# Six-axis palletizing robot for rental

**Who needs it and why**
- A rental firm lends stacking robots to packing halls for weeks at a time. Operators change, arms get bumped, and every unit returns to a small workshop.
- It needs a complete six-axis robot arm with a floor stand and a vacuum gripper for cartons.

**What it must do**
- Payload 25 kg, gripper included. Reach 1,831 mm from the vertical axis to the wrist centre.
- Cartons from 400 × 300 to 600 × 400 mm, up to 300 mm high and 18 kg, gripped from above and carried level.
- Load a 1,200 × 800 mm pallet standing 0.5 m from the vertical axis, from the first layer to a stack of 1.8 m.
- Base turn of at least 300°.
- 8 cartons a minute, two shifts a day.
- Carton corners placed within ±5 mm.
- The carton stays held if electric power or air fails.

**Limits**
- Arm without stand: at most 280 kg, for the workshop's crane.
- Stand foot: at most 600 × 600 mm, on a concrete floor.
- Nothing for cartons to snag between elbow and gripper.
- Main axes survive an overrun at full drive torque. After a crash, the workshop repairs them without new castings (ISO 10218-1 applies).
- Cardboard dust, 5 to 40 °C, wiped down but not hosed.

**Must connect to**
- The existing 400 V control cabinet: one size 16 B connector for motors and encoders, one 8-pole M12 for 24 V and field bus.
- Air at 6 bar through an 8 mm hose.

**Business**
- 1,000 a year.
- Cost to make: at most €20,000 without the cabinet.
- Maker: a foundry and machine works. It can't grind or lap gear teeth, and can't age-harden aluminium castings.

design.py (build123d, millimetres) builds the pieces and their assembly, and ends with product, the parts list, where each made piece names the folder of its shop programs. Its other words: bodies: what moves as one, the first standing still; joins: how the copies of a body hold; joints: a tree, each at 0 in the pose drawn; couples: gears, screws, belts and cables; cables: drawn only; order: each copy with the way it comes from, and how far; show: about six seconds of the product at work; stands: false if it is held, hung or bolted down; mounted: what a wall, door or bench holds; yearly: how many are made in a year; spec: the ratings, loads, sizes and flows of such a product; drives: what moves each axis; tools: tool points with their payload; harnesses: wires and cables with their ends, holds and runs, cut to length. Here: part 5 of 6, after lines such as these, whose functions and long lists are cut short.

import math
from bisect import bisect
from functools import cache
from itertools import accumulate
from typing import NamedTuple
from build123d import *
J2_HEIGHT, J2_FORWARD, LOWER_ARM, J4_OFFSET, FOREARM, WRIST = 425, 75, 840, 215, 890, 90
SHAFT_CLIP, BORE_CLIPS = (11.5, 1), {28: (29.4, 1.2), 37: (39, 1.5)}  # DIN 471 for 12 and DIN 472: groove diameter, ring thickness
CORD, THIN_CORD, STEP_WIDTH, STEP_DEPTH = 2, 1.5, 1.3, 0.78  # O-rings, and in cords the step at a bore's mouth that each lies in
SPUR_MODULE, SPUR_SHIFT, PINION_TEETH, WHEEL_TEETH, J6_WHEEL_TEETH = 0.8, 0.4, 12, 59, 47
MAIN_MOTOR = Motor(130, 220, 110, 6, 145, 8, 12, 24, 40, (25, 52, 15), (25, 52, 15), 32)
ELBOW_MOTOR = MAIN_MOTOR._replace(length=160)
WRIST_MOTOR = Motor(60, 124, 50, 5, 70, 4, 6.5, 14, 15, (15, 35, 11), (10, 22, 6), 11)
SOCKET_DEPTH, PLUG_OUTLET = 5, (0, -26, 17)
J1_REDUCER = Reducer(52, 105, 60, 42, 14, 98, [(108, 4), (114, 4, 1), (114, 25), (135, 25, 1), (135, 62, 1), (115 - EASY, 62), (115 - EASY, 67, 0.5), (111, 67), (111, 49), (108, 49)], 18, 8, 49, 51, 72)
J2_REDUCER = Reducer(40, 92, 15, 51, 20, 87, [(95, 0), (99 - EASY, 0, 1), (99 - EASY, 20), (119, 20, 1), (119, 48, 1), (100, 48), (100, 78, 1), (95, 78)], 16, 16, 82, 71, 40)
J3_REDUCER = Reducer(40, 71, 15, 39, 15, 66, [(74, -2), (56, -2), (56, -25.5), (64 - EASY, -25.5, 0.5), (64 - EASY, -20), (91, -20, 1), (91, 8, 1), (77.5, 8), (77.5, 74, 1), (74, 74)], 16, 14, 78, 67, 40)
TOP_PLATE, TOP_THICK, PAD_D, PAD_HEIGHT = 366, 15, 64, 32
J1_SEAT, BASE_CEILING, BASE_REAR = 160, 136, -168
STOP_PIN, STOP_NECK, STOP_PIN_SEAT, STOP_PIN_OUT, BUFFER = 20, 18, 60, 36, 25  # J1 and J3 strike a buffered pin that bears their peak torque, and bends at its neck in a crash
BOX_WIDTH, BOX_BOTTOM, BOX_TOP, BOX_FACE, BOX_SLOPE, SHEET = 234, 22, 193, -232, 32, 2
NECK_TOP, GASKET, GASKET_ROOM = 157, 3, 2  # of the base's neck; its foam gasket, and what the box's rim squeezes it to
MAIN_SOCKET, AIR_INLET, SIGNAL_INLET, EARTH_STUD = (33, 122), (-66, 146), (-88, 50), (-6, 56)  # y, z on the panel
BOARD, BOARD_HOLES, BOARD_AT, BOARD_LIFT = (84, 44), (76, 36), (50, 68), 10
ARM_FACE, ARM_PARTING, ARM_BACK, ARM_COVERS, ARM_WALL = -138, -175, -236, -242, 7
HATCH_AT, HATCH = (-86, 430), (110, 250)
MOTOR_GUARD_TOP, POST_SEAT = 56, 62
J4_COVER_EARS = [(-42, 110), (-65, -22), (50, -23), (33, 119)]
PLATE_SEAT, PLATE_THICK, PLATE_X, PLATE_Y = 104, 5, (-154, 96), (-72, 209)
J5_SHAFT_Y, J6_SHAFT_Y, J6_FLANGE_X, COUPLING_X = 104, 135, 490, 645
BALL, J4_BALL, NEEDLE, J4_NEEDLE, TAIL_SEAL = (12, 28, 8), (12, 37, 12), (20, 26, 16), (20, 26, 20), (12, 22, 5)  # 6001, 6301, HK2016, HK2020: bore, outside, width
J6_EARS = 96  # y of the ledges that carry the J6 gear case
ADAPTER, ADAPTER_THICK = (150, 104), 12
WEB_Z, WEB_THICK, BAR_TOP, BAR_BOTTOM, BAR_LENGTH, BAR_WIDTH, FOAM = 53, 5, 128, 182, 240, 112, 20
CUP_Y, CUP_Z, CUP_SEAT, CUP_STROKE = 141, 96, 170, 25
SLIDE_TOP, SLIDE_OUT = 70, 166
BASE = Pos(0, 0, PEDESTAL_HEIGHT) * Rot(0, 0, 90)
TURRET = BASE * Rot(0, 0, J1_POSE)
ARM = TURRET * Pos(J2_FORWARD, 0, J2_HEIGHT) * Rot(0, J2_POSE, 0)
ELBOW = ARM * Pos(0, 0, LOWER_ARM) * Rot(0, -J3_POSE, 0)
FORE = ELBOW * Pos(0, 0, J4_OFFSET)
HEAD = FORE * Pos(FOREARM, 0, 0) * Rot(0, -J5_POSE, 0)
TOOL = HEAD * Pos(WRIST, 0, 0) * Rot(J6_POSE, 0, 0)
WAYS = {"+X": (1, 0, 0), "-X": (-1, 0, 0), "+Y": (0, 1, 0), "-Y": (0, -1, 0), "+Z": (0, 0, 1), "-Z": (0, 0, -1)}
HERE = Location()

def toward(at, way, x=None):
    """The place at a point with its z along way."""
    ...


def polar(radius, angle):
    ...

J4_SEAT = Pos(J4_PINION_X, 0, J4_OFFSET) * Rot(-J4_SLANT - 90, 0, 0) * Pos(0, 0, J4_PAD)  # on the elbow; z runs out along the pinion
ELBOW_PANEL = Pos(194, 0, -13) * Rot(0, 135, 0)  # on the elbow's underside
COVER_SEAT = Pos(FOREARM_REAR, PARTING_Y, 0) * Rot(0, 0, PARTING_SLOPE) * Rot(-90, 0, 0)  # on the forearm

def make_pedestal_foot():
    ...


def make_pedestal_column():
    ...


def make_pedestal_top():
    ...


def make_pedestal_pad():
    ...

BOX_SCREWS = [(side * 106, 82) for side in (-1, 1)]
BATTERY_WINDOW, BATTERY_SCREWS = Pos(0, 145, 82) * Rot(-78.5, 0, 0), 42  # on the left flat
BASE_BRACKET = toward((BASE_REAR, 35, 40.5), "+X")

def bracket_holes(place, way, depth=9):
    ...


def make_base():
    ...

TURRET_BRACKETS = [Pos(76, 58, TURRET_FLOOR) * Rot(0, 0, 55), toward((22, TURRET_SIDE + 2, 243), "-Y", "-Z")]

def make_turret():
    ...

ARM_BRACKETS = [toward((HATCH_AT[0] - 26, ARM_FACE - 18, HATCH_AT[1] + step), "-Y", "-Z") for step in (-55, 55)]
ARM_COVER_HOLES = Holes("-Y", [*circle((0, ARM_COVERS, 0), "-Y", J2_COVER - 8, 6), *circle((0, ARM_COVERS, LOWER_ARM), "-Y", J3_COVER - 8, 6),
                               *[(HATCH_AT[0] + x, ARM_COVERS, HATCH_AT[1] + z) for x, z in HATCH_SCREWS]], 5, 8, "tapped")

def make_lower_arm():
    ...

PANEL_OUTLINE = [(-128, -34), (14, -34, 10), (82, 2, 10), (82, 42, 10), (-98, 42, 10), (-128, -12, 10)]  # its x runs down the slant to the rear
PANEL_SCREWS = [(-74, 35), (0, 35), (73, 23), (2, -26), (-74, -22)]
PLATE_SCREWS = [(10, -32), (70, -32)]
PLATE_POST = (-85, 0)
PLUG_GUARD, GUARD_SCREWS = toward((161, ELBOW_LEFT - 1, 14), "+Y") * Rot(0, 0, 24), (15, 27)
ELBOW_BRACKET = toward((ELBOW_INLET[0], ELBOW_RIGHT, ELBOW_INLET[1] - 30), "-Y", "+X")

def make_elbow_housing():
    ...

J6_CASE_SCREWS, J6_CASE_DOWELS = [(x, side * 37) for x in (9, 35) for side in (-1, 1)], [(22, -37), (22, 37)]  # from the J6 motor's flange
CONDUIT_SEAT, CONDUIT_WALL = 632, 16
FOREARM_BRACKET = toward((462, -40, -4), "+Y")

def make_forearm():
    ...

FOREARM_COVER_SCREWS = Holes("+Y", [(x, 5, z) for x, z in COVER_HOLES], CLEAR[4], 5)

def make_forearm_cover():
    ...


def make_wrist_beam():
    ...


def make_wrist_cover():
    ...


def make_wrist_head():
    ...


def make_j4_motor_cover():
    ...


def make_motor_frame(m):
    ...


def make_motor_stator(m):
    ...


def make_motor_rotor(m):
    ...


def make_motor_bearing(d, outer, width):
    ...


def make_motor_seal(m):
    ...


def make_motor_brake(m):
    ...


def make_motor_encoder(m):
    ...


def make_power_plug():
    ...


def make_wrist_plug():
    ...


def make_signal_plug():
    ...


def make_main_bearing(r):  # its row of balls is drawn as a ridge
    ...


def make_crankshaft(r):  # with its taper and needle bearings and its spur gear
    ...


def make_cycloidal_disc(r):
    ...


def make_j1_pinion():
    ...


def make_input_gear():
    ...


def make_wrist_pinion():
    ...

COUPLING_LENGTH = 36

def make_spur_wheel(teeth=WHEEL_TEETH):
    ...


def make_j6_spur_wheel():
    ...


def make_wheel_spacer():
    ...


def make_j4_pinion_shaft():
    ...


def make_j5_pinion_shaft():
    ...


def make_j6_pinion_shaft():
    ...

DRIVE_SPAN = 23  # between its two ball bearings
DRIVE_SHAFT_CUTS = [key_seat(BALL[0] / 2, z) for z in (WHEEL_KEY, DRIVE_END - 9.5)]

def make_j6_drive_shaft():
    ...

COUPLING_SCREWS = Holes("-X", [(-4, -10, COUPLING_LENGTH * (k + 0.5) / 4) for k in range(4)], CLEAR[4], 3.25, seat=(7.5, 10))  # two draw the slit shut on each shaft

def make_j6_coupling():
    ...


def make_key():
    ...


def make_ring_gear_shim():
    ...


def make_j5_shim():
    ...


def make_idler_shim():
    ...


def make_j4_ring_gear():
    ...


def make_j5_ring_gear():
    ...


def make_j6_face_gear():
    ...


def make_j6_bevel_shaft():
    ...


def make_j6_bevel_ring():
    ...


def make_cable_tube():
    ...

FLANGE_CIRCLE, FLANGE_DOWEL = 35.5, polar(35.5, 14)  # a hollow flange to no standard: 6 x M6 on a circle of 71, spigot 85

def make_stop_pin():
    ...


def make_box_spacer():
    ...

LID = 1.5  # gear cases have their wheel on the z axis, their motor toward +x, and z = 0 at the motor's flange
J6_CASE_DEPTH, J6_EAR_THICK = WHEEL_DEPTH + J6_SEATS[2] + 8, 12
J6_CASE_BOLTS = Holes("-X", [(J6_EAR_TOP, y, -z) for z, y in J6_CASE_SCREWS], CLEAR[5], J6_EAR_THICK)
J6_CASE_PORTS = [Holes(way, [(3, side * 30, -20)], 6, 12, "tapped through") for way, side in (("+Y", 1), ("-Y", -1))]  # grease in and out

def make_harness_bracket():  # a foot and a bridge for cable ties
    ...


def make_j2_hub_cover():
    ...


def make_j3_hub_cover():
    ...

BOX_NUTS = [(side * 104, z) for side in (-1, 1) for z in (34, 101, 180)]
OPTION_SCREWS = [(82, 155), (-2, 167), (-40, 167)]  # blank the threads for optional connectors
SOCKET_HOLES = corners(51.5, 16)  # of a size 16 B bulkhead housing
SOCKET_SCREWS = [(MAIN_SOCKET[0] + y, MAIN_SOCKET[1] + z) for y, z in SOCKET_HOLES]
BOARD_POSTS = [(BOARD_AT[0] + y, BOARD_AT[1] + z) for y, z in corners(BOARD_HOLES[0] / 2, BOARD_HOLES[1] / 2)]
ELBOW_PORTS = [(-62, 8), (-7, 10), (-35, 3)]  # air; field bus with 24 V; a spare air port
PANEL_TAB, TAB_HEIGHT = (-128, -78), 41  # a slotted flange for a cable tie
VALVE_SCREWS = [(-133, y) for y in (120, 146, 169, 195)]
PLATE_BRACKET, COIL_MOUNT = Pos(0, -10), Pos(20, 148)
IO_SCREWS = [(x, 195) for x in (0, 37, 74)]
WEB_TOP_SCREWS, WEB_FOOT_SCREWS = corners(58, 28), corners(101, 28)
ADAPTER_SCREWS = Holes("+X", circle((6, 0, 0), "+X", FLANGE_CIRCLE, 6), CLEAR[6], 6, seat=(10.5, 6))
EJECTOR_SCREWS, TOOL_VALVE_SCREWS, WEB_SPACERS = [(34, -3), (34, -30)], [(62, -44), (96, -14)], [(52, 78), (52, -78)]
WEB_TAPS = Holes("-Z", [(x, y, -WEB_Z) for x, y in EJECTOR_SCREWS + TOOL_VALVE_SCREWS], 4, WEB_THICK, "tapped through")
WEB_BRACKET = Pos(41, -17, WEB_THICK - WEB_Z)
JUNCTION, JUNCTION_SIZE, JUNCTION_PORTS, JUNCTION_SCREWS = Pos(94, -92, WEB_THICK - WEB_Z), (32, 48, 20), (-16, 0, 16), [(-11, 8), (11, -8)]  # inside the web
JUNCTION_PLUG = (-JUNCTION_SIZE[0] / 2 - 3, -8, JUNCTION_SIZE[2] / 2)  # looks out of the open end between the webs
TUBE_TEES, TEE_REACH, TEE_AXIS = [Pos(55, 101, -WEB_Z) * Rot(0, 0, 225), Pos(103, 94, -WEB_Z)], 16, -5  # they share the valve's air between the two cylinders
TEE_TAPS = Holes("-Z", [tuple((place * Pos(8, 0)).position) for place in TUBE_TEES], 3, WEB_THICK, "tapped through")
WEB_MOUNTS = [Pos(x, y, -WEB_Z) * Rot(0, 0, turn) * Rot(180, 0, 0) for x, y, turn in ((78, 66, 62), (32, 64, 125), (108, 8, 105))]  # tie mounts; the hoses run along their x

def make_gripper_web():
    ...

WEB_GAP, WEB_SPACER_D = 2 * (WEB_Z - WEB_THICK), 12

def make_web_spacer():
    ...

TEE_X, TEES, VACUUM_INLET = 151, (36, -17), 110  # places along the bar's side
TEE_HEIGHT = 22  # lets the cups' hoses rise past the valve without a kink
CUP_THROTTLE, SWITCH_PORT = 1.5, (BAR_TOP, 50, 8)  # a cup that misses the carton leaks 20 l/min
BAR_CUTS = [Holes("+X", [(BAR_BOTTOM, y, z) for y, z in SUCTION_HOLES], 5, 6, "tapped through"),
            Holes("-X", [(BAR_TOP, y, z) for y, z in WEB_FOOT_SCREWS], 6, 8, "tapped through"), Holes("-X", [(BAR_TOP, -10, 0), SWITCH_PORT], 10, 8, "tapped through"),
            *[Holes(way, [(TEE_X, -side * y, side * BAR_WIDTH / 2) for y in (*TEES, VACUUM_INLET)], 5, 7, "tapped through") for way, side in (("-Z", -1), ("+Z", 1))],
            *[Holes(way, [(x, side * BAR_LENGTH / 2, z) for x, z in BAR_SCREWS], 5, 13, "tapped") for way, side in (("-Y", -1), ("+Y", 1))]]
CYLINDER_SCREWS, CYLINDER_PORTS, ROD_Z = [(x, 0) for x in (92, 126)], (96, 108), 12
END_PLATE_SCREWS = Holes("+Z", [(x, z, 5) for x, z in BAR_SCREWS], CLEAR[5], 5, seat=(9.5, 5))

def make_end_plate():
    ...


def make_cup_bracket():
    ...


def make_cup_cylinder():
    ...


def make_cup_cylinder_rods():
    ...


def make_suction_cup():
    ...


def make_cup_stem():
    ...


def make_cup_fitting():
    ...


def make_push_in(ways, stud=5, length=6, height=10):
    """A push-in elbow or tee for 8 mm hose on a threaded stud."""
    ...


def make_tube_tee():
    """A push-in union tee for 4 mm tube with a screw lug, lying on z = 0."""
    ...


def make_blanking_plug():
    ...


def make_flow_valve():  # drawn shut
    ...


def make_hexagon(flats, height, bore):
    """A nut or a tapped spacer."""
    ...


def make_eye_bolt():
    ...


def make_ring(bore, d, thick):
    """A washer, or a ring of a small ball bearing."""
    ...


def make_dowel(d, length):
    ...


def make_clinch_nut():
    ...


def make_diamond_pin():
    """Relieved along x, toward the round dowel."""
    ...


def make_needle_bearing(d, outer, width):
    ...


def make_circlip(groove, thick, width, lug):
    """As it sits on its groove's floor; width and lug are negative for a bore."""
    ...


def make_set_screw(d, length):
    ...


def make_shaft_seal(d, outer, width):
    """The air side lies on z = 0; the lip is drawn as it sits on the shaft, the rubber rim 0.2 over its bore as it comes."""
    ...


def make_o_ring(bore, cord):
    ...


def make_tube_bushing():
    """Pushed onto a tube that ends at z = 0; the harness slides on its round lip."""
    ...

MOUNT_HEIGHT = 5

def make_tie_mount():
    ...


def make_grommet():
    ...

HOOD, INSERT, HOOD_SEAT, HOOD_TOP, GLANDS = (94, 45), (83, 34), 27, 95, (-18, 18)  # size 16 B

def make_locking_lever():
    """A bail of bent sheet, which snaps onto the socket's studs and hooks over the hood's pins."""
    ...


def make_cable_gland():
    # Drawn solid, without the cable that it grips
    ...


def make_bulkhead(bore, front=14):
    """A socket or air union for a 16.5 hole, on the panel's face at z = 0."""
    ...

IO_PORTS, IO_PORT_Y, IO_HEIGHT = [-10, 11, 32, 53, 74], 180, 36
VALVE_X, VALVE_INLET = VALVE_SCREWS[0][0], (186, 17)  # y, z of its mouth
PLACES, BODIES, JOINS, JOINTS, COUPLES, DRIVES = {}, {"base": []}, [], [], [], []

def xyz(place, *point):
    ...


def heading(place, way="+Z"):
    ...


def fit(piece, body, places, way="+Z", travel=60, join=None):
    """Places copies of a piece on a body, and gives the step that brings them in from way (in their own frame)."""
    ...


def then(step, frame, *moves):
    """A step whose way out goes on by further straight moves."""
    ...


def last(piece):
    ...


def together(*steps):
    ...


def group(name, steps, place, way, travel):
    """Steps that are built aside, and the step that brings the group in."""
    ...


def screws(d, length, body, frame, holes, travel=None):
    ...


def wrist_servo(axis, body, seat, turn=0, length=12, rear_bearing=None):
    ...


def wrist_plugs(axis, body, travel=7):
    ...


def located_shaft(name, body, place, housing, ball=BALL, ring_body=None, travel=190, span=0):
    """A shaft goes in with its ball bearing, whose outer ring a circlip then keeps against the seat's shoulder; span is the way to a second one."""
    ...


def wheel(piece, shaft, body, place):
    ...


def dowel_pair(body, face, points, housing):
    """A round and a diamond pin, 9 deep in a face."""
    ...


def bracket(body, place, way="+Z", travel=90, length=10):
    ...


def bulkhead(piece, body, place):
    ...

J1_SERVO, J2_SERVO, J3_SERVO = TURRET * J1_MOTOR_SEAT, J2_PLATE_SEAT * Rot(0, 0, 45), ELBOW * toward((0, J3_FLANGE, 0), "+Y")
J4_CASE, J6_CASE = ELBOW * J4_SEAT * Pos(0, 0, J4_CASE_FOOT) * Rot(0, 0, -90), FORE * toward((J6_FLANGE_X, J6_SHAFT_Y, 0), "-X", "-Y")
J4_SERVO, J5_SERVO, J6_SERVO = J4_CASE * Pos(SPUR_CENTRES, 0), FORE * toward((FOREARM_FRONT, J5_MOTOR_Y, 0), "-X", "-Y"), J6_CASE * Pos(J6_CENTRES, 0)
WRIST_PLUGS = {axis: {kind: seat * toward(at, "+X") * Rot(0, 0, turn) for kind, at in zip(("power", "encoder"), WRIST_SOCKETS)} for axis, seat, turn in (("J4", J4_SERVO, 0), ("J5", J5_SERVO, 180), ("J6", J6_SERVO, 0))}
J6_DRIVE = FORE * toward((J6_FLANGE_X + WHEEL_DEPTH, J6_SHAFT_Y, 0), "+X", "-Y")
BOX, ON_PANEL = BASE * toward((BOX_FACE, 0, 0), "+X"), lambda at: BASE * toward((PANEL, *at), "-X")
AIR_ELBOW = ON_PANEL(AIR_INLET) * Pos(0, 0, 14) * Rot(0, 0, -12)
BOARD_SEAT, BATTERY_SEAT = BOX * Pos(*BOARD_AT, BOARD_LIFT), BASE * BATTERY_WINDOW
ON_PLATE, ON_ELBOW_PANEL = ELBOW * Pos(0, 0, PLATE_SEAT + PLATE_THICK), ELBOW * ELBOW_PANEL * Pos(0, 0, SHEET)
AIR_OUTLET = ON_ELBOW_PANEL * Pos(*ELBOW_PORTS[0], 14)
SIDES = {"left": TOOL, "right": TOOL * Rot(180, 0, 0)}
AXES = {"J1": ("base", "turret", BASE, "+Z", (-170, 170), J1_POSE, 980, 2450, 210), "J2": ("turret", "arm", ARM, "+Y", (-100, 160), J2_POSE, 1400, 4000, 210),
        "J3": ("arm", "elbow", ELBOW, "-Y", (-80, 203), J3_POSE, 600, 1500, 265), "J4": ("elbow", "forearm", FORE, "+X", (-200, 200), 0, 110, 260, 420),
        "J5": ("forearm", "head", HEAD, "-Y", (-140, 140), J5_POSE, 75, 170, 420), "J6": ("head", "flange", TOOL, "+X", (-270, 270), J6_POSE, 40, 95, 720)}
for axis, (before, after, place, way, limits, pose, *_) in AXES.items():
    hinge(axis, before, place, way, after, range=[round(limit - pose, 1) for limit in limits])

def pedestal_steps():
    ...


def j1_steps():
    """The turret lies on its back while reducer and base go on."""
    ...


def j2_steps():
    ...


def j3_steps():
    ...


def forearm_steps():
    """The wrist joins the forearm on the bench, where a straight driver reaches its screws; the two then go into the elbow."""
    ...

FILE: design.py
def j6_steps():
    coupling = FORE * toward((COUPLING_X - COUPLING_LENGTH / 2, J6_SHAFT_Y, 0), "+X", "-Y")
    first = [wrist_plugs("J4", "elbow"), then(wrist_plugs("J5", "forearm"), FORE, (-90, 0, 0), (0, 160, 0)), then(fit("J6 coupling", "J6 pinion", coupling, "-Z", 30, ("clamp", "J6 pinion shaft")), FORE, (0, 60, 0))]
    drive = [fit("J6 gear case", "forearm", J6_CASE), *located_shaft("J6 drive shaft", "J6 pinion", J6_DRIVE, ("forearm", "J6 gear case"), span=DRIVE_SPAN), *wheel("J6 spur wheel", "J6 drive shaft", "J6 pinion", J6_DRIVE),
             fit("Seal 12x22", "forearm", J6_CASE * Pos(0, 0, -J6_CASE_DEPTH), "-Z", 120, ("press", "J6 gear case")), fit("Key 4x14", "J6 pinion", J6_DRIVE * DRIVE_SHAFT_CUTS[1].places()[0], travel=15),
             *[fit("Grease plug", "forearm", J6_CASE * port.places()[0], travel=12) for port in J6_CASE_PORTS],
             fit("Gear case lid", "forearm", J6_CASE * Pos(0, 0, -LID)), *wrist_servo("J6", "forearm", J6_SERVO, 180 / PINION_TEETH, 16, "J6 rotor with J5"), wrist_plugs("J6", "forearm")]
    JOINS.append(["J6 coupling-1", "J6 drive shaft-1", "clamp"])
    aside, bring = group("J6 drive", drive, FORE, "-X", 20)
    return [*first, aside, then(bring, FORE, (0, 120, 0)),
            *dowel_pair("forearm", FORE * toward((J6_FLANGE_X, J6_EARS, 0), "+Y", "+X"), J6_CASE_DOWELS, "Forearm"),
            screws(5, 20, "forearm", J6_CASE, J6_CASE_BOLTS), screws(4, 12, "J6 pinion", coupling, COUPLING_SCREWS)]


def lever_step(place):  # drawn shut
    step = fit("Locking lever", "base", place, "+X", 14, ("snap", "Main socket"))
    JOINS.append([last("Locking lever"), last("Main plug"), "snap"])
    return then(step, place, (0, 0, 100))

def connector_box_steps():
    inside, socket = Pos(0, 0, SHEET), ON_PANEL(MAIN_SOCKET)
    box = [fit("Connector box", "base", BOX), fit("Box spacer", "base", [BOX * Pos(*at, SHEET) for at in BOX_SCREWS], travel=70, join=("weld", "Connector box")),
           *[then(fit("Clinch nut", "base", BOX * Pos(y, z, SHEET), travel=3, join=("press", "Connector box")), BOX, (-y, 100 - z, 0), (0, 0, 90)) for y, z in BOX_NUTS]]
    panel = [fit("Connector panel", "base", BOX * inside.inverse()), fit("Clinch nut", "base", [BOX * Pos(at) for at in SOCKET_SCREWS + OPTION_SCREWS], join=("press", "Connector panel")),
             fit("Main socket", "base", socket), screws(4, 10, "base", socket, [Pos(*at, 5) for at in SOCKET_HOLES], 45),
             *bulkhead("Air union", "base", ON_PANEL(AIR_INLET)), *bulkhead("Signal socket", "base", ON_PANEL(SIGNAL_INLET)),
             screws(6, 16, "base", BOX, [Pos(EARTH_STUD)]), *[fit("Nut M6", "base", ON_PANEL(EARTH_STUD) * Pos(0, 0, z)) for z in (0, 6.4)],  # the earth lead's lug lies between the nuts
             fit("Board spacer", "base", [BOX * Pos(at) for at in BOARD_POSTS]), screws(3, 6, "base", HERE, [ON_PANEL(at) for at in BOARD_POSTS]),
             fit("Encoder board", "base", BOARD_SEAT), screws(3, 6, "base", BOX, [Pos(*at, BOARD_LIFT + 1.6) for at in BOARD_POSTS])]
    return [fit("Battery case", "base", BATTERY_SEAT), screws(4, 8, "base", BATTERY_SEAT, [Pos(side * BATTERY_SCREWS, 0, 3) for side in (-1, 1)]),
            *bracket("base", BASE * BASE_BRACKET * inside.inverse(), "-Z"), fit("Box gasket", "base", BASE * toward((BASE_REAR - GASKET, 0, 0), "+X"), "-Z", join=("glue", "Base")),
            *group("connector box", box, BASE, "-X", 80), *group("connector panel", panel, BASE, "-X", 45),
            screws(4, 8, "base", HERE, [ON_PANEL(at) for at in BOX_NUTS + OPTION_SCREWS]), screws(8, 80, "base", HERE, [ON_PANEL(at) for at in BOX_SCREWS]),
            fit("Air elbow", "base", AIR_ELBOW, travel=20, join=("press", "Air union")),  # held by the union's collet
            *group("main plug", [fit("Main plug", "base", socket), fit("Cable gland", "base", [socket * Pos(x, 0, HOOD_TOP) for x in GLANDS])], socket, "+Z", 60),
            *[lever_step(socket * Rot(0, 0, turn)) for turn in (0, 180)]]


def power_socket(m, seat=HERE):
    return seat * toward((m.size / 2 + 5, 0, m.length - 29), "+X")


def encoder_socket(m, seat=HERE):
    return seat * toward((46, 0, m.length + 17), "+X")


BRAKE_SOCKET = toward((MAIN_MOTOR.size / 2 + 5, 0, 22), "+X")
POWER_PLUGS = {"J1": power_socket(MAIN_MOTOR, J1_SERVO), "J2": power_socket(MAIN_MOTOR, J2_SERVO), "J3": power_socket(ELBOW_MOTOR, J3_SERVO)}
ENCODER_PLUGS = {axis: encoder_socket(m, seat) for axis, m, seat in (("J1", MAIN_MOTOR, J1_SERVO), ("J2", MAIN_MOTOR, J2_SERVO), ("J3", ELBOW_MOTOR, J3_SERVO))}
BRAKE_PLUGS = {axis: seat * BRAKE_SOCKET for axis, seat in (("J1", J1_SERVO), ("J2", J2_SERVO))}
MOTORS = {"J1": "Main motor {}-1", "J2": "Main motor {}-2", "J3": "Elbow motor {}-1", "J4": "Wrist motor {}-1", "J5": "Wrist motor {}-2", "J6": "Wrist motor {}-3"}


def plug_steps():
    # Each plug is drawn in one with the coupling nut that screws it on
    steps = []
    for piece, plugs in (("Power plug", POWER_PLUGS), ("Encoder plug", ENCODER_PLUGS), ("Brake plug", BRAKE_PLUGS)):
        for axis, place in plugs.items():
            step = fit(piece, "elbow" if axis == "J3" else "turret", place, travel=13)
            steps.append(then(step, TURRET, (0, 150, 0)) if axis == "J3" else then(step, TURRET, (30, 0, 30), (100, 0, 0)) if (piece, axis) == ("Brake plug", "J2") else step)
    return steps


def cover_steps():
    steps, cover = [], FORE * COVER_SEAT * Rot(90, 0, 0)
    for name, z in (("J2 hub cover", 0), ("J3 hub cover", LOWER_ARM)):
        place = ARM * toward((0, ARM_COVERS, z), "-Y")
        steps += [fit(name, "arm", place), then(fit("Grommet", "arm", place, "-X", 33), place, (0, 0, 40)), then(fit(name, "arm", place * Rot(0, 0, 180), "+X", 33), place, (0, 0, 40))]
    aside, bring = group("accessory plate", [fit("Accessory plate", "elbow", ELBOW * Pos(0, 0, PLATE_SEAT)), fit("IO module", "elbow", ON_PLATE), fit("Supply valve", "elbow", ON_PLATE),
                                             screws(4, 12, "elbow", ELBOW, [toward((*at, PLATE_SEAT), "-Z") for at in VALVE_SCREWS + IO_SCREWS]), *bracket("elbow", ON_PLATE * PLATE_BRACKET, length=12),
                                             fit("Tie mount", "elbow", ON_PLATE * COIL_MOUNT, join=("glue", "Accessory plate")),
                                             fit("Nut M5", "elbow", [ON_PLATE * place for place in bracket_holes(PLATE_BRACKET, "-Z").places(PLATE_THICK)])], ELBOW, "+Z", 3)
    return [*steps, fit("Arm hatch", "arm", ARM * toward((HATCH_AT[0], ARM_COVERS, HATCH_AT[1]), "-Y")), screws(5, 10, "arm", ARM, ARM_COVER_HOLES.places(3)),
            fit("Forearm cover", "forearm", cover, "+Y"), screws(4, 12, "forearm", cover, FOREARM_COVER_SCREWS, 55),
            fit("Plug guard", "elbow", ELBOW * PLUG_GUARD), screws(5, 10, "elbow", ELBOW * PLUG_GUARD, [Pos(x, 0, 3) for x in GUARD_SCREWS]),
            then(fit("J4 motor cover", "elbow", ELBOW * J4_SEAT, travel=20), ELBOW * J4_SEAT, (12, -25, 180)), screws(4, 8, "elbow", ELBOW * J4_SEAT, [Pos(x, -z, 3) for x, z in J4_COVER_EARS], 110),
            *group("elbow panel", [fit("Elbow panel", "elbow", ELBOW * ELBOW_PANEL), *bulkhead("Air union", "elbow", ON_ELBOW_PANEL * Pos(ELBOW_PORTS[0])),
                                   *bulkhead("Signal socket", "elbow", ON_ELBOW_PANEL * Pos(ELBOW_PORTS[1])), *bulkhead("Port plug", "elbow", ON_ELBOW_PANEL * Pos(ELBOW_PORTS[2]))], ON_ELBOW_PANEL, "+Z", 40),
            screws(4, 8, "elbow", ON_ELBOW_PANEL, [Pos(at) for at in PANEL_SCREWS]), fit("Air elbow", "elbow", AIR_OUTLET, travel=20, join=("press", "Air union")),
            fit("Plate spacer", "elbow", ELBOW * Pos(*PLATE_POST, POST_SEAT)),
            aside, then(bring, ELBOW, (-60, 0, 60)),
            screws(6, 16, "elbow", ON_PLATE, [Pos(at) for at in PLATE_SCREWS]), screws(6, 55, "elbow", ON_PLATE, [Pos(PLATE_POST)])]


BAR_PORT = lambda side, y: side * toward((TEE_X, y, -BAR_WIDTH / 2), "-Z", "+Y")
CUP_PORT = lambda side, z: side * toward((CUP_SEAT - 4, CUP_Y, z), "-X")
BAR_TOP_PORT = TOOL * toward((BAR_TOP, -10, 0), "-X")
VACUUM_SWITCH = TOOL * toward(SWITCH_PORT, "-X")


def gripper_steps():
    bar = [fit("Vacuum bar", "flange", TOOL)]
    for name, side in SIDES.items():
        end, slide = side * toward((0, BAR_LENGTH / 2, 0), "+Y"), f"{name} cups"
        cups = [side * toward((CUP_SEAT, CUP_Y, z), "+X") for z in (-CUP_Z, CUP_Z)]
        JOINTS.append({"name": slide, "type": "slide", "on": "flange", "moves": slide, "at": xyz(side, 100, CUP_Y), "axis": heading(TOOL, "-X"), "range": [0, CUP_STROKE]})
        bar += [fit("End plate", "flange", end), screws(5, 16, "flange", end, END_PLATE_SCREWS, 25),
                together(fit("Cup cylinder", "flange", side, "+Y"), fit("Cup cylinder rods", slide, side)),
                screws(5, 25, "flange", side, [toward((x, CUP_Y + 6, z), "+Y") for x, z in CYLINDER_SCREWS], 35),
                fit("Push-in tee", "flange", [BAR_PORT(side, y) for y in TEES]), fit("Push-in corner", "flange", BAR_PORT(side, VACUUM_INLET)),
                fit("Blanking plug", "flange", BAR_PORT(side, TEES[1]) * toward((-20, 0, TEE_HEIGHT), "-X"), travel=12, join=("press", "Push-in tee")),  # held by the tee's collet
                *group(slide, [fit("Cup bracket", slide, side), fit("Cup stem", slide, cups), fit("Cup fitting", slide, [CUP_PORT(side, z) for z in (-CUP_Z, CUP_Z)]), fit("Suction cup", slide, cups)], side, "+Y", 60),
                screws(4, 12, slide, side, [toward((SLIDE_TOP, CUP_Y, z), "-X") for z in (-ROD_Z, ROD_Z)])]
        DRIVES.append({"joint": slide, "by": [last("Cup cylinder"), last("Cup cylinder rods")], "rated": 180, "peak": 240, "speed": 200})  # at 6 bar, on the rods' side and on the full pistons
    JOINS.extend([f"Suction cup-{k}", f"Cup stem-{k}", "press"] for k in range(1, 5))  # stretched over the stem's barb
    web_screws = lambda holes, x, way, side, travel: screws(6, 16, "flange", TOOL, [toward((x, y, z), way) for y, z in holes if z * side > 0], travel)
    bar += [fit("Push-in elbow", "flange", BAR_TOP_PORT), fit("Vacuum switch", "flange", VACUUM_SWITCH), fit("Flow valve", "flange", [TOOL * place for place in BAR_CUTS[0].places()], travel=10),
            fit("Foam pad", "flange", TOOL * toward((BAR_BOTTOM, 0, 0), "+X"), join=("glue", "Vacuum bar"))]
    return [fit("Dowel 4x10", "flange", TOOL * toward((-6, *FLANGE_DOWEL), "+X"), join=("press", "Tool flange")), fit("Conduit ring", "flange", TOOL * toward((0, 0, 0), "+X"), travel=30),
            fit("Gripper adapter", "flange", TOOL, "+X"), screws(6, 16, "flange", TOOL, ADAPTER_SCREWS, 25),
            fit("Gripper web", "flange", TOOL, "-Z"), *bracket("flange", TOOL * WEB_BRACKET, length=8), web_screws(WEB_TOP_SCREWS, ADAPTER_THICK + WEB_THICK, "+X", -1, 20),
            *group("vacuum bar", bar, TOOL, "+X", 90), web_screws(WEB_FOOT_SCREWS, BAR_TOP - WEB_THICK, "-X", -1, 130),
            then(fit("Tool junction", "flange", TOOL * JUNCTION, travel=5), TOOL, (0, 0, 110)), screws(4, 25, "flange", TOOL * JUNCTION, [Pos(*at, JUNCTION_SIZE[2]) for at in JUNCTION_SCREWS]),
            *group("vacuum unit", [fit("Ejector", "flange", TOOL), fit("Silencer", "flange", TOOL * toward((16, -60, -WEB_Z - 11), "-Y")), fit("Tool valve", "flange", TOOL, "+X")], TOOL, "-Z", 60),
            screws(4, 25, "flange", TOOL, WEB_TAPS.places(20)),
            fit("Tube tee", "flange", [TOOL * place for place in TUBE_TEES], "-Z"), screws(3, 10, "flange", TOOL, TEE_TAPS.places(4)),
            fit("Tie mount", "flange", [TOOL * place for place in WEB_MOUNTS], join=("glue", "Gripper web")),
            fit("Web spacer", "flange", [TOOL * Pos(x, y, -WEB_GAP / 2) for x, y in WEB_SPACERS]), fit("Gripper web", "flange", SIDES["right"], "-Z"),
            *[screws(6, 16, "flange", side, [toward((x, y, -WEB_Z), "-Z") for x, y in WEB_SPACERS]) for side in SIDES.values()],
            then(web_screws(WEB_TOP_SCREWS, ADAPTER_THICK + WEB_THICK, "+X", 1, 20), TOOL, (0, 220, 0)), web_screws(WEB_FOOT_SCREWS, BAR_TOP - WEB_THICK, "-X", 1, 130)]


ORDER = [*pedestal_steps(), *j1_steps(), *j2_steps(), *j3_steps(), *forearm_steps(), *j6_steps(), *plug_steps(), *connector_box_steps(), *cover_steps(), *gripper_steps()]
DRIVES[:0] = [{"joint": axis, "by": [MOTORS[axis].format("stator"), MOTORS[axis].format("rotor")], "rated": rated, "peak": peak, "speed": speed, "brake": True, **({"with": "J5"} if axis == "J6" else {})}
              for axis, (*_, rated, peak, speed) in AXES.items()]

# ================================================================ wiring
# Supply rails, from the controller's cabinet through the main and signal sockets:
#   400 V three-phase from one servo amplifier a motor (lasting: J1, J2 10 A, J3 7 A, J4 to J6 2.8 A; thrice that while speeding up), with earth;
#     at full speed the windings of J1 to J3 give back 317, 348 and 320 V;
#     the cabinet holds their fuses, and its stop button cuts them
#   24 V brake release, 0.9 A a main motor and 0.3 A a wrist motor, one output an axis; without it the brakes hold
#   5 V, 1 A for the six encoders, through the encoder board, each with its serial pair and an earthed screen; 6 V from the battery case keeps their count
#   24 V, 1.5 A and the field bus from the signal socket to the elbow panel and the I/O module, which switches the air valves' three coils and reads the vacuum switch;
#     its A-coded M12 ports have +24 V on pin 1, 0 V on 3 and the signal on 4. The air valves are open without current, so losing 24 V drops no carton
#     The gripper parts from the arm at one M12 plug on its junction and at the tool valve's push-in port; each coil and the switch has an M8 plug of its own
# Air at 6 bar: base, elbow panel, supply valve, tool valve, and from there to the ejector and to both sides of the cup cylinders
def end(on, by, place, way="+Z", at=(0, 0, 0), **more):
    return {"on": on, "by": by, "at": xyz(place, *at), "out": heading(place, way), **more}


def tie(copy, place, at, along):
    return {**({"tie": copy} if copy else {}), "at": xyz(place, *at), "along": heading(place, along)}


def via(frame, *points):
    return [xyz(frame, *point) for point in points]


def contacts(first, count):
    """Crimp contacts at the back of the main socket, four to a column; the first twenty, in the 500 V module, take the motors' phases."""
    pins = {str(k): xyz(BOX, MAIN_SOCKET[0] + 5 * ((k - 1) // 4 - 7.5), MAIN_SOCKET[1] + 7 * ((k - 1) % 4 - 1.5), 8) for k in range(first, first + count)}
    return {"on": "Main socket-1", "by": "spring", "at": [round(sum(at[i] for at in pins.values()) / count, 2) for i in range(3)], "out": heading(BOX), "pins": pins}


def line(name, kind, d, a, b, *way, **more):
    """One cable or hose between two ends."""
    return {"name": name, "ends": {"a": a, "b": b}, "runs": [["a", *way, "b"]], "cables": [{"kind": kind, "d": d, "from": "a", "to": "b", **more}]}


def hose(name, a, b, *way, d=8, colour="blue"):
    return line(name, f"{colour} PU hose {d}x{0.625 * d:g}", d, a, b, *way)


def arm_harness():
    ends = {"supply": contacts(3, 36), "air in": end("Air union-1", "fitting", ON_PANEL(AIR_INLET), "-Z", (0, 0, -14)), "bus in": end("Signal socket-1", "solder", ON_PANEL(SIGNAL_INLET), "-Z", (0, 0, -14)),
            "air out": end("Air union-2", "fitting", ON_ELBOW_PANEL, "-Z", (*ELBOW_PORTS[0], -14)), "bus out": end("Signal socket-2", "solder", ON_ELBOW_PANEL, "-Z", (*ELBOW_PORTS[1], -14))}
    wires = []
    cables = [{"kind": "black PU hose 8x5", "d": 8, "from": "air in", "to": "air out"},
              {"kind": "4x0.25 screened robot cable", "d": 5.2, "from": "bus in", "to": "bus out", "cores": [[net, str(k), str(k), colour, amps] for k, (net, colour, amps) in enumerate(BUS_CORES, 1)]}]
    for k, axis in enumerate(AXES):
        frame, encoder, amps = MOTORS[axis].format("frame"), MOTORS[axis].format("encoder"), (10, 10, 7, 2.8, 2.8, 2.8)[k]
        if axis in POWER_PLUGS:
            ends[f"{axis} power"] = end(frame, "M23 6", POWER_PLUGS[axis], "-Y", (0, -56, 42), drawn=f"Power plug-{k + 1}")
            ends[f"{axis} encoder"] = end(encoder, "M12 8", ENCODER_PLUGS[axis], at=(0, 0, 36), drawn=f"Encoder plug-{k + 1}")
        else:
            for (kind, place), by in zip(WRIST_PLUGS[axis].items(), ("M12 power 6", "M12 8")):
                ends[f"{axis} {kind}"] = end(frame, by, place, "-Y", PLUG_OUTLET, drawn=f"Wrist {kind} plug-{k - 2}")
        if axis in BRAKE_PLUGS:
            ends[f"{axis} brake"] = end(frame, "M12 4", BRAKE_PLUGS[axis], at=(0, 0, 36), drawn=f"Brake plug-{k + 1}")
        ends[f"{axis} board"] = {"board": "Encoder board-1", "ref": axis}
        for pin, (net, colour) in enumerate((("U", "red"), ("V", "white"), ("W", "black"), ("PE", "green-yellow")), 1):
            wires.append([f"{axis}_{net}", f"supply.{21 + k if net == 'PE' else 3 * k + 2 + pin}", f"{axis} power.{pin}", f"{(2.5, 2.5, 1.5, 0.5, 0.5, 0.5)[k]} mm2 {colour} flex 600 V", amps * (net != "PE")])
        for pin, (net, colour) in enumerate((("BRAKE", "brown"), ("BRAKE_RETURN", "blue")), 1):
            wires.append([f"{axis}_{net}", f"supply.{2 * k + 26 + pin}", f"{axis} brake.{pin}" if axis in BRAKE_PLUGS else f"{axis} power.{4 + pin}", f"0.34 mm2 {colour} flex 600 V", 0.9 if k < 3 else 0.3])
        cores = zip(("+5V", "GND", "VBAT", "GND", f"RD{k + 1}_P", f"RD{k + 1}_N", "SCREEN"), ("red", "black", "pink", "grey", "green", "yellow", "clear"))
        cables.append({"kind": "7x0.14 screened robot cable, three twisted pairs and a drain wire", "d": 5, "from": f"{axis} board", "to": f"{axis} encoder", "cores": [[net, str(pin), str(pin), colour, 0.15] for pin, (net, colour) in enumerate(cores, 1)]})
    for name in ends:
        if name[:2] in AXES:
            ends[name] |= {"keyed": "numbered sleeves"}
    ends["J3 power"] |= {"fitted_in_place": True}  # its crimped contacts go into the housing after threading
    holds = {"base": {**tie("Harness bracket-8", BASE * BASE_BRACKET, (15, 27, 27), "+Z"), "after": "Harness bracket-8"}, "tray": tie("Harness bracket-1", TURRET * TURRET_BRACKETS[0], (0, 20, 41), "+X"),
             "tunnel": tie("Harness bracket-2", TURRET * TURRET_BRACKETS[1], (6, 24, 29), (0.3, 0, 1)),
             "arm low": tie("Harness bracket-3", ARM * ARM_BRACKETS[0], (0, 24, 41), "-X"), "arm high": tie("Harness bracket-4", ARM * ARM_BRACKETS[1], (0, 24, 41), "-X"),
             "elbow": tie("Harness bracket-5", ELBOW * ELBOW_BRACKET, (6, 24, 29), "-Z"), "room": tie(None, ELBOW, (161, 14, 52), "-X"),  # a bound fork that only its branches keep in place
             "barrel": tie("Harness bracket-6", ELBOW, (96, -1, 143), (-0.4, 0, 1)), "forearm": tie("Harness bracket-7", FORE * FOREARM_BRACKET, (0, 2, 41), "+X")}
    sleeved = lambda *way, cover="sleeve": {"via": list(way), "cover": cover}
    j4 = ELBOW * J4_SEAT
    # The leads in the connector box are long enough to be plugged with the panel held 100 off
    runs = [sleeved("supply", 210, *via(BASE, (-165, 15, 112), (-125, 10, 100)), "base", cover="ties"), ["air in", 240, *via(BASE, (-185, -55, 118), (-150, -20, 100), (-180, 20, 85)), "base"], ["bus in", 230, *via(BASE, (-190, -65, 60), (-160, -30, 75), (-180, 10, 66)), "base"],
            *[[f"{axis} board", 245, *via(BASE, (-170, 22 + 8 * k, 62), (-145, 24 + 8 * k, 92), (-176, 24 + 7 * k, 124), (-204, 28 + 6 * k, 98), (-178, 42 + 2 * k, 70)), "base"] for k, axis in enumerate(AXES, 1)],
            sleeved("base", 495, *via(BASE, (-60, 60, 45), (0, 30, 60), (0, 8, 140), (0, 8, 250)), "tray"),
            sleeved("tray", 220, *via(TURRET, (50, 140, 325), (0, 170, 380)), "J1 power"),
            ["tray", 385, *via(TURRET, (40, 140, 330), (0, 130, 400), (5, 150, 490), (0, 185, 525)), "J1 encoder"],
            sleeved("tray", 195, *via(TURRET, (55, 150, 310), (10, 190, 314)), "J1 brake"),
            sleeved("tray", 185, *via(TURRET, (100, 100, 305), (125, 60, 315), (150, 55, 340)), "J2 power"),
            ["tray", 215, *via(TURRET, (105, 150, 305), (150, 185, 320)), "J2 encoder"],
            sleeved("tray", 250, *via(TURRET, (110, 100, 300), (152, 40, 305), (160, -15, 326)), "J2 brake"),
            sleeved("base", 650, *via(BASE, (-70, 20, 45), (-10, -15, 60), (-8, -8, 140), (-8, -2, 250)), *via(TURRET, (18, -22, 305), (39, -60, 297), (46, -115, 266)), "tunnel"),
            sleeved("tunnel", 800, *via(TURRET, (50, -250, 240), (62, -335, 320), (72, -300, 410)), *via(ARM, (0, -244, 0), (-15, -208, 60), (-60, -196, 220)), "arm low"),
            sleeved("arm low", 111, "arm high"),
            sleeved("arm high", 855, *via(ARM, (-60, -196, 650), (-12, -206, 785), (0, -244, 840)), *via(ELBOW, (40, -305, 10), (130, -315, 30), (200, -220, 44)), "elbow"),
            sleeved("elbow", 104, *via(ELBOW, (199, -25, 54)), "room"),
            ["elbow", 108, *via(ELBOW, (202, -25, 56), (208, 2, 58)), "air out"], ["elbow", 136, *via(ELBOW, (195, -25, 52), (172, 6, 28)), "bus out"],
            sleeved("room", 105, *via(ELBOW, (125, 15, 20)), "J3 power"), ["room", 220, *via(ELBOW, (130, 50, 45), (135, 120, 28), (115, 152, 5)), "J3 encoder"],
            sleeved("room", 380, *via(ELBOW, (130, 45, 72), (120, 90, 130)), *via(j4, (-85, -50, 12), (-48, -70, 45), (-12, -76, 115)), "J4 power"),
            ["room", 390, *via(ELBOW, (125, 40, 75), (112, 85, 130)), *via(j4, (-85, -41, 12), (-44, -66, 32), (4, -76, 105)), "J4 encoder"],
            sleeved("room", 135, *via(ELBOW, (118, 2, 85)), "barrel"),
            sleeved("barrel", 500, *via(FORE, (88, 0, -25), (135, 0, 6), (300, 0, 6)), "forearm"),
            sleeved("forearm", 125, *via(FORE, (540, 24, -8)), "J5 power"), ["forearm", 128, *via(FORE, (540, 24, 8)), "J5 encoder"],
            sleeved("forearm", 230, *via(FORE, (535, 32, -14), (480, 63, -8)), "J6 power"), ["forearm", 235, *via(FORE, (538, 32, 14), (480, 63, 8)), "J6 encoder"]]
    return {"name": "Arm", "after": "@J4 motor", "ends": ends, "holds": holds, "runs": runs, "wires": wires, "cables": cables}


def base_harnesses():
    # The cabinet's cables are drawn as far as the gap under the base, the two thick ones without their cores
    nets = ["+5V", "+5V", "GND", "GND", *(f"RD{k}_{side}" for k in range(1, 7) for side in "PN")]
    hood, away = ON_PANEL(MAIN_SOCKET), lambda y: {"by": "open", "at": xyz(BASE, -120, y, -PAD_HEIGHT / 2), "out": heading(BASE, "-X")}
    return [{"name": "Encoder link", "after": "Encoder board-1", "ends": {"socket": contacts(45, 16), "board": {"board": "Encoder board-1", "ref": "J7"}},
             "runs": [{"via": ["socket", 55, "board"], "cover": "twisted"}],
             "wires": [[net, f"socket.{45 + k}", f"board.{k + 1}", f"AWG24 {('red', 'black')[k // 2] if k < 4 else ('green', 'yellow')[k % 2]}", 0.5 * (k < 4)] for k, net in enumerate(nets)]},
            {"name": "Battery lead", "after": "@connector box", "ends": {"case": end("Battery case-1", "lead", BATTERY_SEAT, "-X", (-29, 0, -34)), "board": {"board": "Encoder board-1", "ref": "J8"}},
             "runs": [["case", 262, *via(BASE, (-90, 88, 85), (-160, 80, 85)), "board"]], "wires": [["+6V", "case.1", "board.1", "AWG26 red", 0.01], ["GND", "case.2", "board.2", "AWG26 black", 0.01]]},
            *[{"name": f"{name} supply cable", "ends": {"hood": end(f"Cable gland-{k}", "lead", hood, at=(x, 0, HOOD_TOP + 24)), "cabinet": away(92 + 0.65 * x)},
               "runs": [["hood", 455, *via(BASE * Pos(0, 0.8 * x, 0), (-402, 42, 85), (-355, 42, 20), (-295, 52, -40), (-240, 80, -55), (-190, 92, -22)), "cabinet"]],
               "cables": [{"kind": "black ready-made robot cable", "d": 19, "from": "hood", "to": "cabinet"}]} for k, name, x in zip((1, 2), ("Encoder", "Motor"), GLANDS)],
            line("Bus cable", "grey ready-made sensor cable", 7, end("Signal socket-1", "M12 8", ON_PANEL(SIGNAL_INLET), at=(0, 0, 14)), away(50), 410, *via(BASE, (-315, -96, 15), (-300, -104, -40), (-255, -70, -89), (-245, 10, -65), (-215, 48, -22))),
            hose("Air supply", end("Air elbow-1", "fitting", AIR_ELBOW, "+Y", (0, 20, 12)), away(-30), 720,
                 *via(BASE, (-262, -56, 75), (-262, -110, 10), (-250, -167, -51), (-250, -209, -137), (-250, -179, -200), (-250, -106, -211), (-250, -34, -163), (-245, -11, -89), (-205, -25, -22)), colour="yellow"),
            {"name": "Earth lead", "ends": {"stud": end("Nut M6-1", "ring M6", ON_PANEL(EARTH_STUD), (-0.6, 0.8, 0), (0, 0, 5.8), row=heading(BASE, "-X")), "earth": away(20)},
             "runs": [["stud", 275, *via(BASE, (-250, -55, 0), (-250, -15, -31), (-200, 18, -16)), "earth"]], "wires": [["PE", "stud.1", "earth.1", "6 mm2 green"]]}]

def tool_harnesses():
    port = lambda k, by="M12 8": end("IO module-1", by, ON_PLATE, at=(IO_PORTS[k], IO_PORT_Y, IO_HEIGHT + 4), keyed="numbered sleeves")
    valve = lambda x: end("Tool valve-1", "lead", TOOL, "-Y", (x, -98, -WEB_Z - 11))
    fitting = lambda copy, place, way, height=TEE_HEIGHT: end(copy, "fitting", place * Pos(0, 0, height) * Pos(Vector(WAYS[way]) * 20), way)
    tab = ELBOW * ELBOW_PANEL * Pos(sum(PANEL_TAB) / 2, PANEL_OUTLINE[0][1] - 3 * SHEET, TAB_HEIGHT - 8)
    coil = via(ON_PLATE * COIL_MOUNT, *[(polar(60, 30 * k)[0], 8 - 0.45 * k, 68 + polar(60, 30 * k)[1]) for k in range(3, 33)])
    mount = lambda k, lift: tie(f"Tie mount-{k + 2}", TOOL * WEB_MOUNTS[k], (0, 0, MOUNT_HEIGHT + lift), "+X")
    lines = [hose("Elbow hose", end("Supply valve-1", "fitting", ON_PLATE, "+Y", (VALVE_X, *VALVE_INLET)), end("Air elbow-2", "fitting", AIR_OUTLET, "+Y", (0, 20, 12)), 612,
                  *via(ELBOW, (-121, 218, 142), (-86, 224, 168), (-41, 224, 174), (21, 226, 150), (86, 228, 100), (150, 220, 30), (215, 150, 0), (248, 85, -4))),
             line("Elbow bus cable", "green ready-made sensor cable", 6, port(1), end("Signal socket-2", "M12 8", ON_ELBOW_PANEL, at=(*ELBOW_PORTS[1], 14), exit=heading(ELBOW, "-Y")), 540,
                  *via(ELBOW, (45, 168, 232), (95, 160, 190), (120, 115, 100), (140, 92, 62), (185, 80, 44), (233, 72, 16), (285, 56, 26), (322, 22, 40), (322, -26, 46)), "tab",
                  135, *via(tab, (58, -20, 10), (92, -8, 20))) | {"holds": {"tab": tie("Elbow panel-1", tab, (16, -3.5, 0), "+X")}},
             line("Valve cable", "grey ready-made sensor cable", 5, port(4, "M12 4"), end("Supply valve-1", "lead", ON_PLATE, at=(VALVE_X, 90, 27)))
             | {"holds": {"coil": tie("Tie mount-1", ON_PLATE * COIL_MOUNT, (0, 0, MOUNT_HEIGHT + 3), "+X")},
                "runs": [{"via": ["a", 637, *coil[:18], "coil", 647, *coil[19:], *via(ON_PLATE, (20, 138, 8), (60, 110, 8), (20, 75, 20), (-70, 82, 62), (-125, 90, 62)), "b"], "cover": "ties", "dressed": True}]},  # its spare length is coiled and tied
             {"name": "Tool lines", "after": "@vacuum unit",
              "ends": {"air": end("Supply valve-1", "fitting", ON_PLATE, "+X", (VALVE_X + 14, 130, 15)), "tool air": end("Tool valve-1", "fitting", TOOL, "+Y", (72, 26, -WEB_Z - 11)),
                       "release port": port(3, "M12 4"), "lift port": port(2, "M12 4"), "vacuum port": port(0, "M12 4"),
                       "gripper": end("Tool junction-1", "M12 8", TOOL * JUNCTION, "-X", JUNCTION_PLUG, fitted_in_place=True)},
              "holds": {"plate": tie("Harness bracket-9", ON_PLATE * PLATE_BRACKET, (0, 17, 41), (1, 0, 0.5)),
                        "flange": tie("Harness bracket-10", TOOL * WEB_BRACKET, (0, 18, 41), "+X"), "forearm": {**tie("Harness bracket-7", FORE * FOREARM_BRACKET, (0, 17, 41), "+X"), "after": "@J4 motor"}},
              "runs": [["air", 200, *via(ELBOW, (-70, 100, 124), (-45, 30, 128)), "plate"],
                       *[{"via": [f"{name} port", length, *via(ELBOW, (x, 152, 232), (-20, 70, 165), (-30, 15, 134)), "plate"], "cover": "grey sleeve"} for name, x, length in (("release", 46, 305), ("lift", 28, 300), ("vacuum", -12, 290))],
                       {"via": ["plate", 602, *via(FORE, (25, 0, -20), (50, -12, 30), (100, -14, 12), (160, -14, -8), (300, -12, -12)), "forearm"], "cover": "braid"},
                       {"via": ["forearm", 730, *via(FORE, (500, 0, -30), (535, 80, -10), (570, 10, 25), (CONDUIT_SEAT, 0, 0), (800, 0, 12)), *via(HEAD, (20, 0, 0)),
                                "flange"], "cover": "braid"},
                       ["flange", 295, *via(TOOL, (84, 36, -10), (66, 86, -12), (25, 92, -30), (18, 86, -66), (58, 64, -70)), "tool air"],
                       {"via": ["flange", 195, *via(TOOL, (74, -8, -2), (36, -62, -8), (16, -92, -18)), "gripper"], "cover": "sleeve"}],
              "wires": [[net, f"{unit} port.{pin}", f"gripper.{pole}", f"0.25 mm2 {colour} flex", 0.1] for pole, (unit, net, pin, colour) in enumerate(TOOL_CORES, 1)],
              "cables": [{"kind": "blue PU hose 6x4", "d": 6, "from": "air", "to": "tool air"}]},
             hose("Vacuum hose", end("Ejector-1", "fitting", TOOL, "+X", (34, 39, -WEB_Z - 11)), fitting("Push-in corner-1", BAR_PORT(TOOL, VACUUM_INLET), "-Y"), 56, "web",
                  240, *via(TOOL, (92, 100, -71), (84, 136, -70), (56, 152, -66), (36, 130, -68), (56, 108, -78), (98, 109, -81))) | {"holds": {"web": mount(0, 6)}},
             {"after": "@vacuum unit"} | hose("Far vacuum hose", fitting("Push-in elbow-1", BAR_TOP_PORT, "-X", 10), fitting("Push-in corner-2", BAR_PORT(SIDES["right"], VACUUM_INLET), "-Y"), 280, *via(TOOL, (90, -62, 20), (40, -105, 28), (30, -115, 60), (70, -112, 70)))]
    leads = {"lift": (valve(88), 155, (72, -122, -50), (70, -114, -10), (80, -108, 24)), "release": (valve(66), 165, (56, -122, -50), (58, -114, -15), (78, -93, 24)),
             "vacuum": (end("Vacuum switch-1", "lead", VACUUM_SWITCH, "-X", (-8, 0, 28)), 150, (102, 0, 26), (102, -62, 32))}
    for (unit, (start, length, *way)), y in zip(leads.items(), JUNCTION_PORTS):
        plug = end("Tool junction-1", "M8 4", TOOL * JUNCTION, at=(0, y, JUNCTION_SIZE[2] + 2), keyed="numbered sleeves")
        cores = [[net, str(k), str(pin), colour, 0.1] for k, (_, net, pin, colour) in enumerate((core for core in TOOL_CORES if core[0] == unit), 1)]
        lines.append({"after": "@vacuum unit"} | line(f"Gripper's {unit} lead", f"{len(cores)}x0.14 black sensor cable", 3.5, start, plug, length, *via(TOOL, *way), cores=cores))
    for k, (name, side) in enumerate(SIDES.items()):
        ports = [(f"Push-in corner-{k + 1}", BAR_PORT(side, VACUUM_INLET)), *((f"Push-in tee-{2 * k + n}", BAR_PORT(side, y)) for n, y in enumerate(TEES, 1))]
        cup = lambda n, y: end(f"Cup fitting-{n}", "fitting", side, "-X", (CUP_SEAT - 22, y, -CUP_Z), after="Foam pad-1")
        lines += [hose(f"Long {name} link", fitting(*ports[0], "-X"), fitting(*ports[1], "+X"), VACUUM_INLET - TEES[0] - 40), hose(f"Short {name} link", fitting(*ports[1], "-X"), fitting(*ports[2], "+X"), TEES[0] - TEES[1] - 40),
                  hose(f"First {name} cup hose", fitting(*ports[1], "-Y"), cup(2 * k + 1, CUP_Y), 270, *via(side, (65, 42, -84), (30, 89, -94), (65, 136, -97))),
                  hose(f"Second {name} cup hose", fitting(*ports[2], "-Y"), cup(4 - 2 * k, -CUP_Y), 280, *via(side, (70, -24, -86), (28, -81, -93), (70, -136, -96)))]
    near, far = ({"name": name, "ends": {}, "holds": {"web": mount(k, 3.5)}, "runs": [], "cables": []} for k, name in ((1, "Tubes to the tees"), (2, "Tubes to the right cups")))
    for k, (does, place, inlet, (feed, left, right)) in enumerate(zip(("lowers", "lifts"), TUBE_TEES, CYLINDER_PORTS, (("-Y", "-X", "+Y"), ("-X", "+Y", "-Y")))):
        tee = lambda way: end(f"Tube tee-{k + 1}", "fitting", TOOL * place * Pos(Vector(WAYS[way]) * TEE_REACH), way, (0, 0, TEE_AXIS))
        cylinder = lambda n, side: end(f"Cup cylinder-{n}", "fitting", TOOL, "-Z", (inlet, side * CUP_Y, -33))
        loop = via(TOOL, (6, 98, -62), (-4, 128, -62), (14, 142, -60), (34, 126 - 6 * k, -58 - 10 * k), *[(62, 98, -67)][:k])
        for pair, a, way, b in ((near, end("Tool valve-1", "fitting", TOOL, "+Y", (59.5 + 4.5 * k, -8, -WEB_Z - 3)), [80 + 2 * k, *via(TOOL, (48 + 4 * k, 38, -55.5)), "web", (140, 192)[k], *loop], tee(feed)),
                                (far, tee(right), [(99, 72)[k], "web", (176, 174)[k], *via(TOOL, (118 + 3 * k, -30, -62))], cylinder(2, -1))):
            pair["ends"] |= {f"{does} in": a, f"{does} out": b}
            pair["runs"].append([f"{does} in", *way, f"{does} out"])
            pair["cables"].append({"kind": "blue PU hose 4x2.5", "d": 4, "from": f"{does} in", "to": f"{does} out"})
        lines.append(hose(f"Tube that {does} the left cups", tee(left), cylinder(1, 1), (58, 48)[k], d=4))
    lines += [near, far]
    return lines


BUS_CORES = [("+24V", "brown", 1.5), ("BUS_A", "white", 0.1), ("0V", "blue", 1.5), ("BUS_B", "black", 0.1)]
TOOL_CORES = [("release", "RELEASE", 4, "black"), ("release", "0V", 3, "blue"), ("lift", "LIFT", 4, "black"), ("lift", "0V", 3, "blue"),
              ("vacuum", "+24V", 1, "brown"), ("vacuum", "0V", 3, "blue"), ("vacuum", "GRIPPED", 4, "black")]
HARNESSES = [arm_harness(), *base_harnesses(), *tool_harnesses()]

if __name__ == "__main__":
    pedestal_pad = make_pedestal_pad()
    input_gear = make_input_gear()
    wrist_pinion = make_wrist_pinion()
    spur_wheel = make_spur_wheel()
    cable_tube = make_cable_tube()
    harness_bracket = make_harness_bracket()
    box_spacer = make_box_spacer()
    gripper_web = make_gripper_web()
    web_spacer = make_web_spacer()
    end_plate = make_end_plate()
    cup_bracket = make_cup_bracket()
    main_motor_frame = make_motor_frame(MAIN_MOTOR)
    main_motor_stator = make_motor_stator(MAIN_MOTOR)
    main_motor_rotor = make_motor_rotor(MAIN_MOTOR)
    main_motor_bearing = make_motor_bearing(*MAIN_MOTOR.bearing)
    main_motor_seal = make_motor_seal(MAIN_MOTOR)
    main_motor_brake = make_motor_brake(MAIN_MOTOR)
    main_motor_encoder = make_motor_encoder(MAIN_MOTOR)
    elbow_motor_bearing = make_motor_bearing(*ELBOW_MOTOR.bearing)
    wrist_motor_frame = make_motor_frame(WRIST_MOTOR)
    wrist_motor_stator = make_motor_stator(WRIST_MOTOR)
    wrist_motor_rotor = make_motor_rotor(WRIST_MOTOR)
    wrist_motor_bearing = make_motor_bearing(*WRIST_MOTOR.bearing)
    wrist_motor_seal = make_motor_seal(WRIST_MOTOR)
    wrist_motor_brake = make_motor_brake(WRIST_MOTOR)
    wrist_motor_encoder = make_motor_encoder(WRIST_MOTOR)
    j1_main_bearing = make_main_bearing(J1_REDUCER)
    j1_crankshaft = make_crankshaft(J1_REDUCER)
    j1_cycloidal_disc = make_cycloidal_disc(J1_REDUCER)
    j2_main_bearing = make_main_bearing(J2_REDUCER)
    j2_crankshaft = make_crankshaft(J2_REDUCER)
    j2_cycloidal_disc = make_cycloidal_disc(J2_REDUCER)
    j3_main_bearing = make_main_bearing(J3_REDUCER)
    j3_crankshaft = make_crankshaft(J3_REDUCER)
    j3_cycloidal_disc = make_cycloidal_disc(J3_REDUCER)
    shaft_bearing_outer_ring = make_ring(17.7, *BALL[1:])
    shaft_bearing_inner_ring = make_ring(BALL[0], 17.1, BALL[2])
    needle_bearing = make_needle_bearing(*NEEDLE)
    seal_60x80 = make_shaft_seal(60, 80, 8)
    o_ring_110x2 = make_o_ring(110, CORD)
    washer_m16 = make_ring(17, 30, 3)
    nut_m5 = make_hexagon(8, 4.7, 5)
    nut_m6 = make_hexagon(10, 5.2, 6)
    clinch_nut = make_clinch_nut()
    board_spacer = make_hexagon(5.5, BOARD_LIFT, 3)
    panel_nut = make_hexagon(19, 4, 16)
    air_union = make_bulkhead(8)
    air_elbow = make_push_in(["+Y"], 8, 9, 12)
    signal_socket = make_bulkhead(0)
    grommet = make_grommet()
    cable_gland = make_cable_gland()
    locking_lever = make_locking_lever()
    tube_tee = make_tube_tee()
    tie_mount = make_tie_mount()
    power_plug = make_power_plug()
    encoder_plug = make_signal_plug()
    brake_plug = make_signal_plug()
    cup_cylinder = make_cup_cylinder()
    cup_cylinder_rods = make_cup_cylinder_rods()
    suction_cup = make_suction_cup()
    cup_stem = make_cup_stem()
    cup_fitting = make_cup_fitting()
    push_in_tee = make_push_in(["+X", "-X", "-Y"], height=TEE_HEIGHT)
    push_in_corner = make_push_in(["-X", "-Y"], height=TEE_HEIGHT)
    blanking_plug = make_blanking_plug()
    wheel_spacer = make_wheel_spacer()
    ring_gear_shim = make_ring_gear_shim()
    idler_shim = make_idler_shim()
    wrist_motor_rear_bearing = make_motor_bearing(*WRIST_MOTOR.rear_bearing)
    circlip_12 = make_circlip(*SHAFT_CLIP, 1.8, 3.3)
    circlip_28 = make_circlip(*BORE_CLIPS[28], -2.9, -4.8)
    seal_12x22 = make_shaft_seal(*TAIL_SEAL)
    sealing_ring = make_ring(6.2, 10, 1)
    access_plug = make_set_screw(16, 16)
    grease_plug = make_set_screw(6, 8)
    eye_bolt = make_eye_bolt()
    flow_valve = make_flow_valve()
    dowel_6x20 = make_dowel(6, 20)
    diamond_pin = make_diamond_pin()
    key_4x14 = make_key()
    stop_pin = make_stop_pin()
    stop_buffer = make_ring(STOP_PIN - 0.5, BUFFER, STOP_PIN_OUT - 1)
    tube_bushing = make_tube_bushing()
    j2_hub_cover = make_j2_hub_cover()
    j3_hub_cover = make_j3_hub_cover()
    wrist_power_plug = make_wrist_plug()
    wrist_encoder_plug = make_wrist_plug()
    assembly = Compound(children=[
        PLACES["Pedestal foot"][0] * make_pedestal_foot(),  # Pedestal foot-1
        PLACES["Pedestal column"][0] * make_pedestal_column(),  # Pedestal column-1
        PLACES["Pedestal top"][0] * make_pedestal_top(),  # Pedestal top-1
        *[place * pedestal_pad for place in PLACES["Pedestal pad"]],  # Pedestal pad
        PLACES["Base"][0] * make_base(),  # Base-1
        PLACES["Turret"][0] * make_turret(),  # Turret-1
        PLACES["Lower arm"][0] * make_lower_arm(),  # Lower arm-1
        PLACES["Elbow housing"][0] * make_elbow_housing(),  # Elbow housing-1
        PLACES["Forearm"][0] * make_forearm(),  # Forearm-1
        PLACES["Forearm cover"][0] * make_forearm_cover(),  # Forearm cover-1
        PLACES["Wrist beam"][0] * make_wrist_beam(),  # Wrist beam-1
        PLACES["Wrist cover"][0] * make_wrist_cover(),  # Wrist cover-1
        PLACES["Wrist head"][0] * make_wrist_head(),  # Wrist head-1
        PLACES["J4 motor cover"][0] * make_j4_motor_cover(),  # J4 motor cover-1
        PLACES["J1 pinion"][0] * make_j1_pinion(),  # J1 pinion-1
        *[place * input_gear for place in PLACES["Input gear"]],  # Input gear
        *[place * wrist_pinion for place in PLACES["Wrist pinion"]],  # Wrist pinion
        *[place * spur_wheel for place in PLACES["Spur wheel"]],  # Spur wheel
        PLACES["J6 spur wheel"][0] * make_j6_spur_wheel(),  # J6 spur wheel-1
        *[place * wheel_spacer for place in PLACES["Wheel spacer"]],  # Wheel spacer
        PLACES["J4 pinion shaft"][0] * make_j4_pinion_shaft(),  # J4 pinion shaft-1
        PLACES["J5 pinion shaft"][0] * make_j5_pinion_shaft(),  # J5 pinion shaft-1
        PLACES["J6 pinion shaft"][0] * make_j6_pinion_shaft(),  # J6 pinion shaft-1
        PLACES["J4 ring gear"][0] * make_j4_ring_gear(),  # J4 ring gear-1
        PLACES["J5 ring gear"][0] * make_j5_ring_gear(),  # J5 ring gear-1
        PLACES["J6 face gear"][0] * make_j6_face_gear(),  # J6 face gear-1
        PLACES["J6 bevel shaft"][0] * make_j6_bevel_shaft(),  # J6 bevel shaft-1
        PLACES["J6 bevel ring"][0] * make_j6_bevel_ring(),  # J6 bevel ring-1
        PLACES["J6 drive shaft"][0] * make_j6_drive_shaft(),  # J6 drive shaft-1
        PLACES["J6 coupling"][0] * make_j6_coupling(),  # J6 coupling-1
        *[place * ring_gear_shim for place in PLACES["Ring gear shim"]],  # Ring gear shim
        PLACES["J5 shim"][0] * make_j5_shim(),  # J5 shim-1
        *[place * idler_shim for place in PLACES["Idler shim"]],  # Idler shim
